**Product**
A single-use 96-well culture plate with a soft growing surface, for labs that grow cell clusters for drug tests.

**Why**
In ordinary plates, clusters merge, drift out of focus and get sucked up when the medium is changed.

**Growing and feeding**
- At least 25 separate clusters a well, each up to 0.6 mm across.
- Seed with 50 µl, spread evenly; then culture in 200 µl, at least 3 mm below the mouth.
- Replace at least half the medium, leaving 45 µl or more over the clusters.
- Pipette tips are 0.9 mm at the end and widen by 0.115 mm per mm. One slid upright down the well wall must stop at least 1.5 mm above the growing surface.

**Viewing**
- Seen from below, all clusters in one plane, through no more than 2 mm of clear material.
- Viewing surface at least 1.5 mm above the bench.

**Must fit**
- ANSI/SLAS 1 to 4: 127.76 x 85.48 mm, corners R3.18, height 14.35 mm, flange 6.10 mm high.
- Wells at 9 mm pitch; A1 is 14.38 mm from the left and 11.24 mm from the back.
- Standard lid: top 122.5 to 124.5 x 80.5 to 82.3 mm.
- Flat adhesive foil that seals every well.

**Handling**
- Withstands a 100 N palm pressing the foil on.
- Open plates stack without touching each other's wells.
- A user can see which way round it is.
- No more than 60 g drained.
- No leaks between wells.

**Environment**
- Culture at 37 °C, storage at 2 to 8 °C, ethanol wipe outside. Never autoclaved.

**Business**
- 20,000 plates a year.
- Making cost up to €8, with tooling spread over three years.

The designer's answer:

**What the well has to do**

The standards fix the outside and the well positions, so the freedom lies inside a 9 mm square. Each well has three jobs that conflict. It must confine 50 µl over the growing surface, join that to a 200 µl pool, and let a tip draw the pool down without reaching the clusters.

The heaviest load is the 100 N palm. Cost matters most where something happens 96 times a plate, or 1.92 million times a year.

**A weir instead of a careful hand**

A plain well with a gel floor relies on the user to stop the tip in time. I divide the lower well instead. A ring surrounds the gel, and a small pit for the tip stands outside it. Above the ring, both open into one pool.

The ring is 3.6 mm high with a 5.7 mm bore at the floor. With 1.5 mm of gel, 2.1 mm of ring remains. At a mean area of 26.3 mm², that holds 55 µl, so the 50 µl dose stays inside. The ring's sharp inner edge should pin the liquid surface. With the cavities filled too, the dose is 16 µl short of the brim, so a pinned surface dips about 1.2 mm in the middle.

Medium added at the port rises over the ring. Suction at the port lowers the pool to the ring's top and no further, so 55 µl stays over the gel.

A separate pressed-in ring would do the same job, but it means placing 1.92 million rings a year and adds a leak path under each. Moulding the ring with the plate avoids both.

**Finding room for the port**

The port is 3.1 mm wide and its centre is 5.1 mm from the well's axis. Pointed along a row, it would lie 3.9 mm from the next well's axis and break into that well, whose radius is 3.8 mm. On the diagonal it is 6.49 mm from the two nearest neighbours, which leaves 1.14 mm of wall below the lead-in.

Moving it inwards fails too. At 4.5 mm, the weir between pit and chamber would be under 0.2 mm thick at its top. At 5.1 mm it is 0.76 mm.

The pit narrows to 2.2 mm at its floor. The tip's tightest place is just below the 0.5 mm lead-in, with about 0.49 mm to spare on each side.

**A mouth wide enough to stop a tip**

An upright tip resting against the mouth is 1.74 mm wide there when its end is level with the ring, because it widens over 7.3 mm. That holds its end away from the wall. With a 6.6 mm mouth, the end would slip past the ring's inner edge. I make the mouth 7.6 mm, so 0.47 mm of the tip's end lands on the ring. The wall left between neighbouring wells is 1.4 mm at the deck.

**Thirty-one cavities in each gel pad**

A 0.6 mm cluster needs a cavity with a wider round bottom. I use cavities 0.8 mm wide at the mouth and 0.96 mm deep, with 5° of draft. The bottom is then about 0.69 mm across, and a full-grown cluster stays below the gel's surface.

Hexagonal packing at 0.88 mm pitch fits 31 in a 5.5 mm circle. A square grid at that pitch, centred between four cavities, fits 24, and 1 mm cavities with the same 0.08 mm crests fit 19. Both miss the target of 25.

The pad is silicone gel: clear, soft, and neither swelling nor drying much, so thin crests keep their cast size. A PEG hydrogel is the serious alternative. It repels cells better but changes size with its water content. The same pad shape suits it, and it stays the fallback if clusters stick to silicone, air lodges in the cavities or the silicone soaks up too much of a drug, as it does with many oily ones.

**The view from below**

A thin film bonded under an open body would give the best optics, but it needs a sound joint around every well. A 1 mm moulded floor has no joint and costs no extra step. With 0.54 mm of gel under each cavity, the view passes through 1.54 mm. The floors hang 2.45 mm above the bench, away from scratches.

**A hollow frame**

A solid plate with the same wells would have about 100 cm³ of plastic, or 105 g. I hollow it from below, leaving 1.2 mm deck and skirt. The wells share walls in one block above the rings, and slots between each four wells core out the thick places.

The deck's margin is the weak link under a palm. At the left end it spans 5.9 mm from block to wall. If 73 mm of it carried all 100 N as a cantilever, the stress would be 100 x 5.9 / (73 x 1.2² / 6) = 34 MPa. That is too near polystyrene's strength of roughly 40 MPa, so ten ribs tie the block to the walls.

Eight ribs have feet 2 mm above the bench. In a stack they stand on the outer rim of the plate below. The upper plate can shift 1.29 mm lengthways, and the feet still overlap that rim by about 0.3 mm. The upper floors clear the lower rims by 0.45 mm.

**Foil, lid and orientation**

Rims 0.4 mm above the deck take the foil in one plane. Around the wells they are 0.5 mm wide, or 0.64 mm where a port and a neighbouring well share one land. Two cut corners mark the right-hand end, and a small pointer marks A1.

**Making it**

The plate is injection moulded in clear medical polystyrene. It is never autoclaved, so a hotter-running plastic such as polycarbonate earns nothing. Over three years one mould is spread over 60,000 plates, and it makes the walls, ports, rings and floors in one shot.

Moulding asks for draft, 1° on the main faces and 5° in the pits, and for every recess to open straight up or down. The gate is on the deck's left margin, clear of floors and rims. Its pip stands 0.3 mm high, 0.1 mm under the foil.

The gel is poured into the rings and sets under a soft stamp that forms the cavities. Each pad takes about 28 µl. Plasma treatment and a primer let it bond to 52 mm² of floor and ring, so it needs no fastener. The plate has no bought parts; lid and foil are standard ware.

**Order of assembly**

1. Mould and inspect the plate.
2. Plasma-treat it, then prime the floors and rings.
3. Dose the gel, lower the stamp and let the gel set.
4. Withdraw the stamp, inspect the cavities, fill and seal.

**Check against the brief**

- **Clusters:** met for space, with 31 cavities a well and 0.69 mm bottoms. Release from the gel is to be tested, and so is the gel's uptake of the drugs.
- **Seeding:** met for volume, 55 µl of room for 50 µl. Evenness isn't shown, as the surface can dip, and is to be tested. If clusters come out uneven, the ring must be lowered, as far as the 45 µl limit allows.
- **Culture volume:** met; 200 µl stands about 5.0 mm below the mouth.
- **Medium change:** met by volume. About 66 µl stays, 55 over the gel and 11 in the cavities, so up to 67% of 200 µl can be replaced. Whether the liquid parts cleanly at the weir is to be tested. A tip pressed square on the pit's floor blocks itself and must be lifted slightly.
- **Tip stop:** met for an upright tip on the wall, 2.1 mm above the gel. A tip lowered down the middle can still touch the gel.
- **Viewing:** met, 1.54 mm of material and 2.45 mm above the bench. One focal plane depends on even casting, to be tested.
- **Standard sizes and well positions:** met, 127.76 x 85.48 x 14.35 mm with R3.18 corners and a 6.10 mm flange; A1's axis is 14.38 mm from the left and 11.24 mm from the back. The port pulls the centre of the whole opening about 1.1 mm off axis, so instruments must aim at the axis.
- **Lid:** met, 123.0 x 81.0 mm at the flange and 122.7 x 80.7 mm at the top.
- **Foil seal:** to be tested on the 0.5 mm rims.
- **Palm load:** to be tested.
- **Stacking:** met at nominal sizes, but at the end of the play a foot passes only about 0.2 mm from a port's rim. To be confirmed on moulded plates.
- **Orientation:** met by the cut corners and pointer.
- **Mass:** met; about 69 g filled, less 19 g of liquid, is 50 g.
- **Leaks between wells:** met by layout, as no joint separates them. The 0.6 mm pit walls are thin and need a moulding trial.
- **Environment:** polystyrene suits the temperatures and the outside wipe. The gel's bond over storage is to be tested.
- **Cost:** not costed. The one-piece plate, moulded floor and poured pads serve it.

design.py (build123d, millimetres) builds the pieces and their assembly, and ends with product, the parts list, where each made piece names the folder of its shop programs. Its other words: bodies: what moves as one, the first standing still; joins: how the copies of a body hold; order: each copy with the way it comes from, and how far; in_place: wound, tied or threaded where it sits; carries: the load of its use; yearly: how many are made in a year; spec: the ratings, loads, sizes and flows of such a product; fills: oil, gas, sand, potting or vacuum in a vessel, not drawn.

FILE: design.py
from math import hypot, radians, sqrt, tan

from build123d import *


# Frame
LENGTH, WIDTH, HEIGHT = 127.76, 85.48, 14.35  # SBS plate, ANSI/SLAS 1 and 2
FLANGE_H, FLANGE_R = 6.1, 3.18  # medium flange, ANSI/SLAS 3
TOP_L, TOP_W, TOP_R = 123, 81, 2  # SBS top: takes an SBS lid
KEY_CUT = 6  # two cut corners key the end that the ports point to
WALL = 1.2
EDGE_R = 0.4
DRAFT = 1
SLOPE = tan(radians(DRAFT))
RIM_H, RIM_W = 0.4, 0.5  # rims stand above the deck and take the sealing foil
DECK_Z = HEIGHT - RIM_H
CEILING_Z = DECK_Z - WALL

# Wells
COLUMNS, ROWS, PITCH = 12, 8, 9  # wells 96, ANSI/SLAS 4
LAST_X, LAST_Y = (COLUMNS - 1) * PITCH / 2, (ROWS - 1) * PITCH / 2
WELL_D = 7.6  # an upright tip that slides down the mouth lands on the ring
WELL_DEPTH, WELL_WALL, FLOOR_T = 10.9, 1, 1
FLOOR_Z = HEIGHT - WELL_DEPTH
WORKING_UL = 200  # 50 in the ring, and 150 added at the port

# Pipetting port: a lobe of the well, which ends in a tapered pit beside the ring
TIP_D, TIP_TAPER = 0.9, 0.115  # the end of a 200 ul tip, and how it widens a mm
PORT_W, PORT_OFFSET, PORT_ANGLE = 3.1, 5.1, 45
PORT_BLEND, LEAD_IN = 0.6, 0.5
PIT_DRAFT, PIT_WALL = 5, 0.6
PORT = Vector(PORT_OFFSET, 0).rotate(Axis.Z, PORT_ANGLE)

# Seeding ring, moulded with the well: a stop for the tip, and a weir with room for 55 ul above the gel's top
RING_BORE, RING_H = 5.7, 3.6  # bore at the floor
RING_DEPTH, RING_Z = WELL_DEPTH - RING_H, FLOOR_Z + RING_H
RING_MOUTH, PIT_MOUTH = RING_BORE + 2 * RING_H * SLOPE, PORT_W - 2 * RING_DEPTH * SLOPE

# Above the rings the wells share their walls, in one block that is cored from below between each four
BLOCK_Z = RING_Z - WELL_WALL
POCKET_L, POCKET_W, POCKET_OFFSET = 4, 1, 7.8

# Ribs tie the block to the walls; in a stack their feet stand on the outer rim of the plate below
RIB_X, RIB_Y = 4.5 * PITCH, 1.5 * PITCH
RIB_T, RIB_DRAFT = 0.9, 0.5  # thickness at the lower edge
FOOT_Z, FOOT_L = 2, 4.5  # above the bench, and in from the flange's outside

# On the deck's left margin, lower than the rims and clear of them: the gate's pip and a pointer to well A1
MARK_X, MARK_H, GATE_D, POINTER_R = -56.5, 0.3, 1.8, 1.2
GATE, POINTER = (MARK_X, 0), (MARK_X, LAST_Y)

# Gel pad, 800 um version: 31 round-bottomed cavities in hexagonal packing
GEL_T = 1.5
CAVITY_D, CAVITY_PITCH, ARRAY_D = 0.8, 0.88, 5.5
CAVITY_DEPTH, CAVITY_DRAFT = 1.2 * CAVITY_D, 5

WELLS = [place.position for place in GridLocations(PITCH, PITCH, COLUMNS, ROWS)]
FOOTED_RIBS = [
    *[((x, way * WIDTH / 2), (x, way * LAST_Y)) for x in (-RIB_X, RIB_X) for way in (1, -1)],
    *[((way * LENGTH / 2, y), (way * LAST_X, y)) for y in (-RIB_Y, RIB_Y) for way in (1, -1)],
]
MIDDLE_RIBS = [((0, way * WIDTH / 2), (0, way * LAST_Y)) for way in (1, -1)]
STEPS = range(-int(ARRAY_D / CAVITY_PITCH), int(ARRAY_D / CAVITY_PITCH))
LATTICE = [((i + j / 2) * CAVITY_PITCH, j * CAVITY_PITCH * sqrt(3) / 2) for i in STEPS for j in STEPS]
CAVITIES = [spot for spot in LATTICE if 2 * hypot(*spot) + CAVITY_D <= ARRAY_D]
UP, DOWN = (Align.CENTER, Align.CENTER, Align.MIN), (Align.CENTER, Align.CENTER, Align.MAX)


def top_outline(z, inset=0):
    """The drafted wall above the flange at height z, inset from its outer face."""
    inset += (z - FLANGE_H) * SLOPE
    with BuildSketch(Plane.XY.offset(z)) as outline:
        Rectangle(TOP_L, TOP_W)
        chamfer(outline.vertices().group_by(Axis.X)[-1], KEY_CUT)
        fillet(outline.vertices(), TOP_R)
        if inset:
            offset(amount=-inset)
    return outline.sketch


def rib(start, end, bottom_z, length=None):
    """A blade that hangs from the deck and runs from start toward end."""
    run = Vector(end) - Vector(start)
    with BuildPart() as blade:
        with BuildSketch(Plane((*start, bottom_z), x_dir=run.rotate(Axis.Z, 90), z_dir=run)):
            Trapezoid(RIB_T, CEILING_Z - bottom_z, 90 + RIB_DRAFT, align=(Align.CENTER, Align.MIN))
        extrude(amount=length or run.length)
    return blade.part


def underside():
    """The hollow under the deck, less the ribs and their feet."""
    ribs = [rib(*ends, BLOCK_Z) for ends in FOOTED_RIBS + MIDDLE_RIBS]
    feet = [rib(*ends, FOOT_Z, FOOT_L) for ends in FOOTED_RIBS]
    with BuildPart() as hollow:
        with BuildSketch():
            RectangleRounded(LENGTH - 2 * WALL, WIDTH - 2 * WALL, FLANGE_R - WALL)
        extrude(amount=FLANGE_H - WALL, taper=DRAFT)
        fillet(hollow.edges().group_by(Axis.Z)[-1], EDGE_R)
        extrude(top_outline(FLANGE_H - WALL, WALL), DECK_Z - FLANGE_H, taper=DRAFT)
        fillet(hollow.edges().group_by(Axis.Z)[-1], EDGE_R)
        add(ribs, mode=Mode.SUBTRACT)
        add(feet, mode=Mode.SUBTRACT)
    return hollow.part


def well_block():
    """The joined walls of all wells and ports, from the deck down to the rings."""
    with BuildPart() as block:
        with BuildSketch(Plane.XY.offset(CEILING_Z)) as plan:
            Rectangle(2 * LAST_X, 2 * LAST_Y)
            with Locations(WELLS):
                Circle(WELL_D / 2 + WELL_WALL)
                with Locations(PORT):
                    Circle(PORT_W / 2 + WELL_WALL)
            fillet(plan.vertices(), WELL_WALL)
            with Locations([at for at in WELLS if at.X < LAST_X and at.Y < LAST_Y]), PolarLocations(POCKET_OFFSET, 1, PORT_ANGLE):
                SlotOverall(POCKET_L, POCKET_W, rotation=90, mode=Mode.SUBTRACT)
        extrude(amount=BLOCK_Z - CEILING_Z)
        draft(block.faces().filter_by(Plane.XY, reverse=True), Plane.XY.offset(CEILING_Z), -DRAFT)
    return block.part


def ring_and_pit(depth, ring_wall=0, pit_wall=0):
    """The seeding chamber and the port's pit, from the ring's top down; with walls, their outside."""
    with BuildPart() as cups:
        with BuildSketch(Plane.XY.offset(RING_Z)):
            Circle(RING_MOUTH / 2 + ring_wall)
        extrude(amount=-depth, taper=DRAFT)
        with BuildSketch(Plane.XY.offset(RING_Z)), Locations(PORT):
            Circle(PIT_MOUTH / 2 + pit_wall)
        extrude(amount=-depth, taper=PIT_DRAFT)
    return cups.part


def well_room():
    """One pool above the seeding ring; below its sharp rim, the weir parts the chamber from the port."""
    below = ring_and_pit(RING_H)
    with BuildPart() as room:
        with BuildSketch(Plane.XY.offset(HEIGHT).rotated((0, 0, PORT_ANGLE))) as mouth:
            Circle(WELL_D / 2)
            SlotCenterPoint((PORT_OFFSET / 2, 0), (PORT_OFFSET, 0), PORT_W)
            fillet(mouth.vertices().group_by(Axis.X)[0], PORT_BLEND)
        extrude(amount=-RING_DEPTH)
        draft(room.faces().filter_by(Plane.XY, reverse=True), Plane.XY.offset(HEIGHT), -DRAFT)
        with Locations(PORT + (0, 0, HEIGHT)):
            Cone(0, PORT_W / 2 + LEAD_IN, PORT_W / 2 + LEAD_IN, align=DOWN)
        add(below)
    return room.part


def make_plate():
    hollow, block, room = underside(), well_block(), well_room()
    cup = ring_and_pit(RING_H + FLOOR_T, WELL_WALL, PIT_WALL)
    with BuildPart() as plate:
        with BuildSketch():  # flange
            RectangleRounded(LENGTH, WIDTH, FLANGE_R)
        extrude(amount=FLANGE_H, taper=DRAFT)
        fillet(plate.edges().group_by(Axis.Z)[-1], EDGE_R)

        extrude(top_outline(FLANGE_H), HEIGHT - FLANGE_H, taper=DRAFT)  # wall and sunken deck
        fillet(plate.edges().group_by(Axis.Z)[-1], EDGE_R)
        ledge = plate.faces().filter_by(Plane.XY).sort_by(Axis.Z)[1]
        fillet(ledge.inner_wires()[0].edges(), EDGE_R)
        extrude(top_outline(HEIGHT, WALL), -RIM_H, mode=Mode.SUBTRACT)
        add(hollow, mode=Mode.SUBTRACT)
        add(block)

        with BuildSketch(Plane.XY.offset(DECK_Z)):  # marks
            with Locations(GATE):
                Circle(GATE_D / 2)
            with Locations(POINTER):
                RegularPolygon(POINTER_R, 3)
        extrude(amount=MARK_H)

        with BuildSketch(Plane.XY.offset(DECK_Z)), Locations(WELLS):  # rims
            Circle(WELL_D / 2 + RIM_W)
            with Locations(PORT):
                Circle(PORT_W / 2 + LEAD_IN + RIM_W)
        extrude(amount=RIM_H)

        with Locations(WELLS):
            add(cup)
            add(room, mode=Mode.SUBTRACT)
    return plate.part


def cavity():
    """One cavity below the gel's top: a drafted side that runs into a round bottom."""
    bottom_z = GEL_T - CAVITY_DEPTH
    r = (CAVITY_D / 2 - CAVITY_DEPTH * tan(radians(CAVITY_DRAFT))) * tan(radians(45 + CAVITY_DRAFT / 2))
    with BuildPart() as pit:
        with BuildSketch(Plane.XZ):
            with BuildLine():
                bottom = CenterArc((0, bottom_z + r), r, -90, 90 - CAVITY_DRAFT)
                Polyline(bottom @ 1, (CAVITY_D / 2, GEL_T), (0, GEL_T), bottom @ 0)
            make_face()
        revolve(axis=Axis.Z)
    return pit.part


def make_gel_pad():
    with BuildPart() as pad:
        Cone(RING_BORE / 2, RING_BORE / 2 + GEL_T * SLOPE, GEL_T, align=UP)
        pit = cavity()
        with Locations(CAVITIES):
            add(pit, mode=Mode.SUBTRACT)
    return pad.part


if __name__ == "__main__":
    plate, pad = make_plate(), make_gel_pad()
    floors = [Location((at.X, at.Y, FLOOR_Z)) for at in WELLS]
    assembly = Compound(children=[
        Location() * plate,  # Plate-1
        *[floor * pad for floor in floors],  # Gel pad
    ])

PADS = [f"Gel pad-{n + 1}" for n in range(len(WELLS))]
PORT_FLOOR = WELLS[0] + PORT + (0, 0, FLOOR_Z)
RING_TOP = WELLS[0] + (-(WELL_D - TIP_D - RING_DEPTH * TIP_TAPER) / 2, 0, RING_Z)  # under an upright tip that touches the mouth
# The foil peels at 0.5 N a mm of rim: most on the two end rims, and with a tug at each side of a column of wells
TUGS = [[TOP_L / 2 + (n - COLUMNS / 2) * PITCH + step, newtons] for n in range(COLUMNS + 1) for step, newtons in ((-1.5, 6), (0, 18), (1.5, 6))]
PEEL = [[0, 0], [1, 39], [2, 1], *TUGS, [TOP_L - 2, 1], [TOP_L - 1, 35], [TOP_L, 0]]

product = {
    "name": "96-well hydrogel microwell culture plate",
    "yearly": 20000,
    "pieces": {
        "Plate": {"folder": "plate", "material": "PS medical", "finish": "clear"},
        "Gel pad": {"folder": "gel_pad", "material": "silicone gel", "finish": "clear"},
    },
    "bodies": {"plate": ["Plate-1"]},
    # The poured gel is its own glue: it crosslinks to the plasma-treated and primed floor and ring
    "joins": [[pad, "Plate-1", "glue"] for pad in PADS],
    "order": [
        {"put": ["Plate-1"]},
        {"put": PADS, "in_place": "poured"},  # poured, then set under a stamp
    ],
    "fills": [{"in": "Plate-1", "of": "water", "litres": len(WELLS) * WORKING_UL / 1e6}],
    "carries": [{"on": ["Plate-1"], "newtons": 30}],  # a hand that holds it down, or a stack of plates
    "spec": {
        "size": [LENGTH, WIDTH, HEIGHT],
        "grams": 69,  # with its wells filled
        "mates": [["Plate-1", "SBS plate"], ["Plate-1", "SBS top"], ["Plate-1", "wells 96"]],
        "wetted": ["Plate-1", *PADS],
        "meets": ["water", "ethanol"],  # ethanol only as a wipe outside, never on the gel
        "range_c": [2, 37],
        "loads": [{"on": "Plate-1", "newtons": 100, "way": [0, 0, -1]}],  # a palm that presses a foil on
        "acts": [
            {"act": "plate lid", "mate": "SBS lid", "hold": "Plate-1", "at": [0, -TOP_W / 2, HEIGHT],
             "by": ["weight"], "curve": [[0, 0], [0.2, 0.2], [10, 0.2]], "source": "worked"},  # a lid of 20 g
            {"act": "seal peel", "mate": "adhesive plate seal", "hold": "Plate-1", "at": [-LAST_X, -LAST_Y - WELL_D / 2, HEIGHT],
             "by": ["adhesive"], "curve": PEEL, "source": "worked"},
            {"act": "lower a tip into the port", "mate": "tip 200", "hold": "Plate-1", "at": list(PORT_FLOOR),
             "by": ["the port's floor"], "curve": [[0, 0], [WELL_DEPTH - 0.1, 0], [WELL_DEPTH, 1]], "source": "estimated"},
            {"act": "slide a tip down to the ring", "mate": "tip 200", "hold": "Plate-1", "at": list(RING_TOP),
             "by": ["the ring's top"], "curve": [[0, 0], [RING_DEPTH - 0.1, 0], [RING_DEPTH, 0.5]], "source": "estimated"},
            {"act": "plate grip", "mate": "robot gripper", "grip": "Plate-1", "at": [0, -WIDTH / 2, FLANGE_H / 2],
             "by": ["Plate-1"], "curve": [[0, 0], [0.1, 10]], "source": "estimated"},
            {"act": "lift", "mate": "robot gripper", "grip": "Plate-1", "at": [0, -WIDTH / 2, FLANGE_H / 2],
             "by": ["weight"], "curve": [[0, 0], [0.2, 0.7], [50, 0.7]], "source": "worked"},
            {"act": "plate in nest", "mate": "SBS nest", "grip": "Plate-1", "at": [0, -TOP_W / 2, (FLANGE_H + HEIGHT) / 2],
             "by": ["friction in the nest"], "curve": [[0, 0], [2, 3], [5, 2]], "source": "estimated"},  # past a 5 N spring
        ],
    },
}
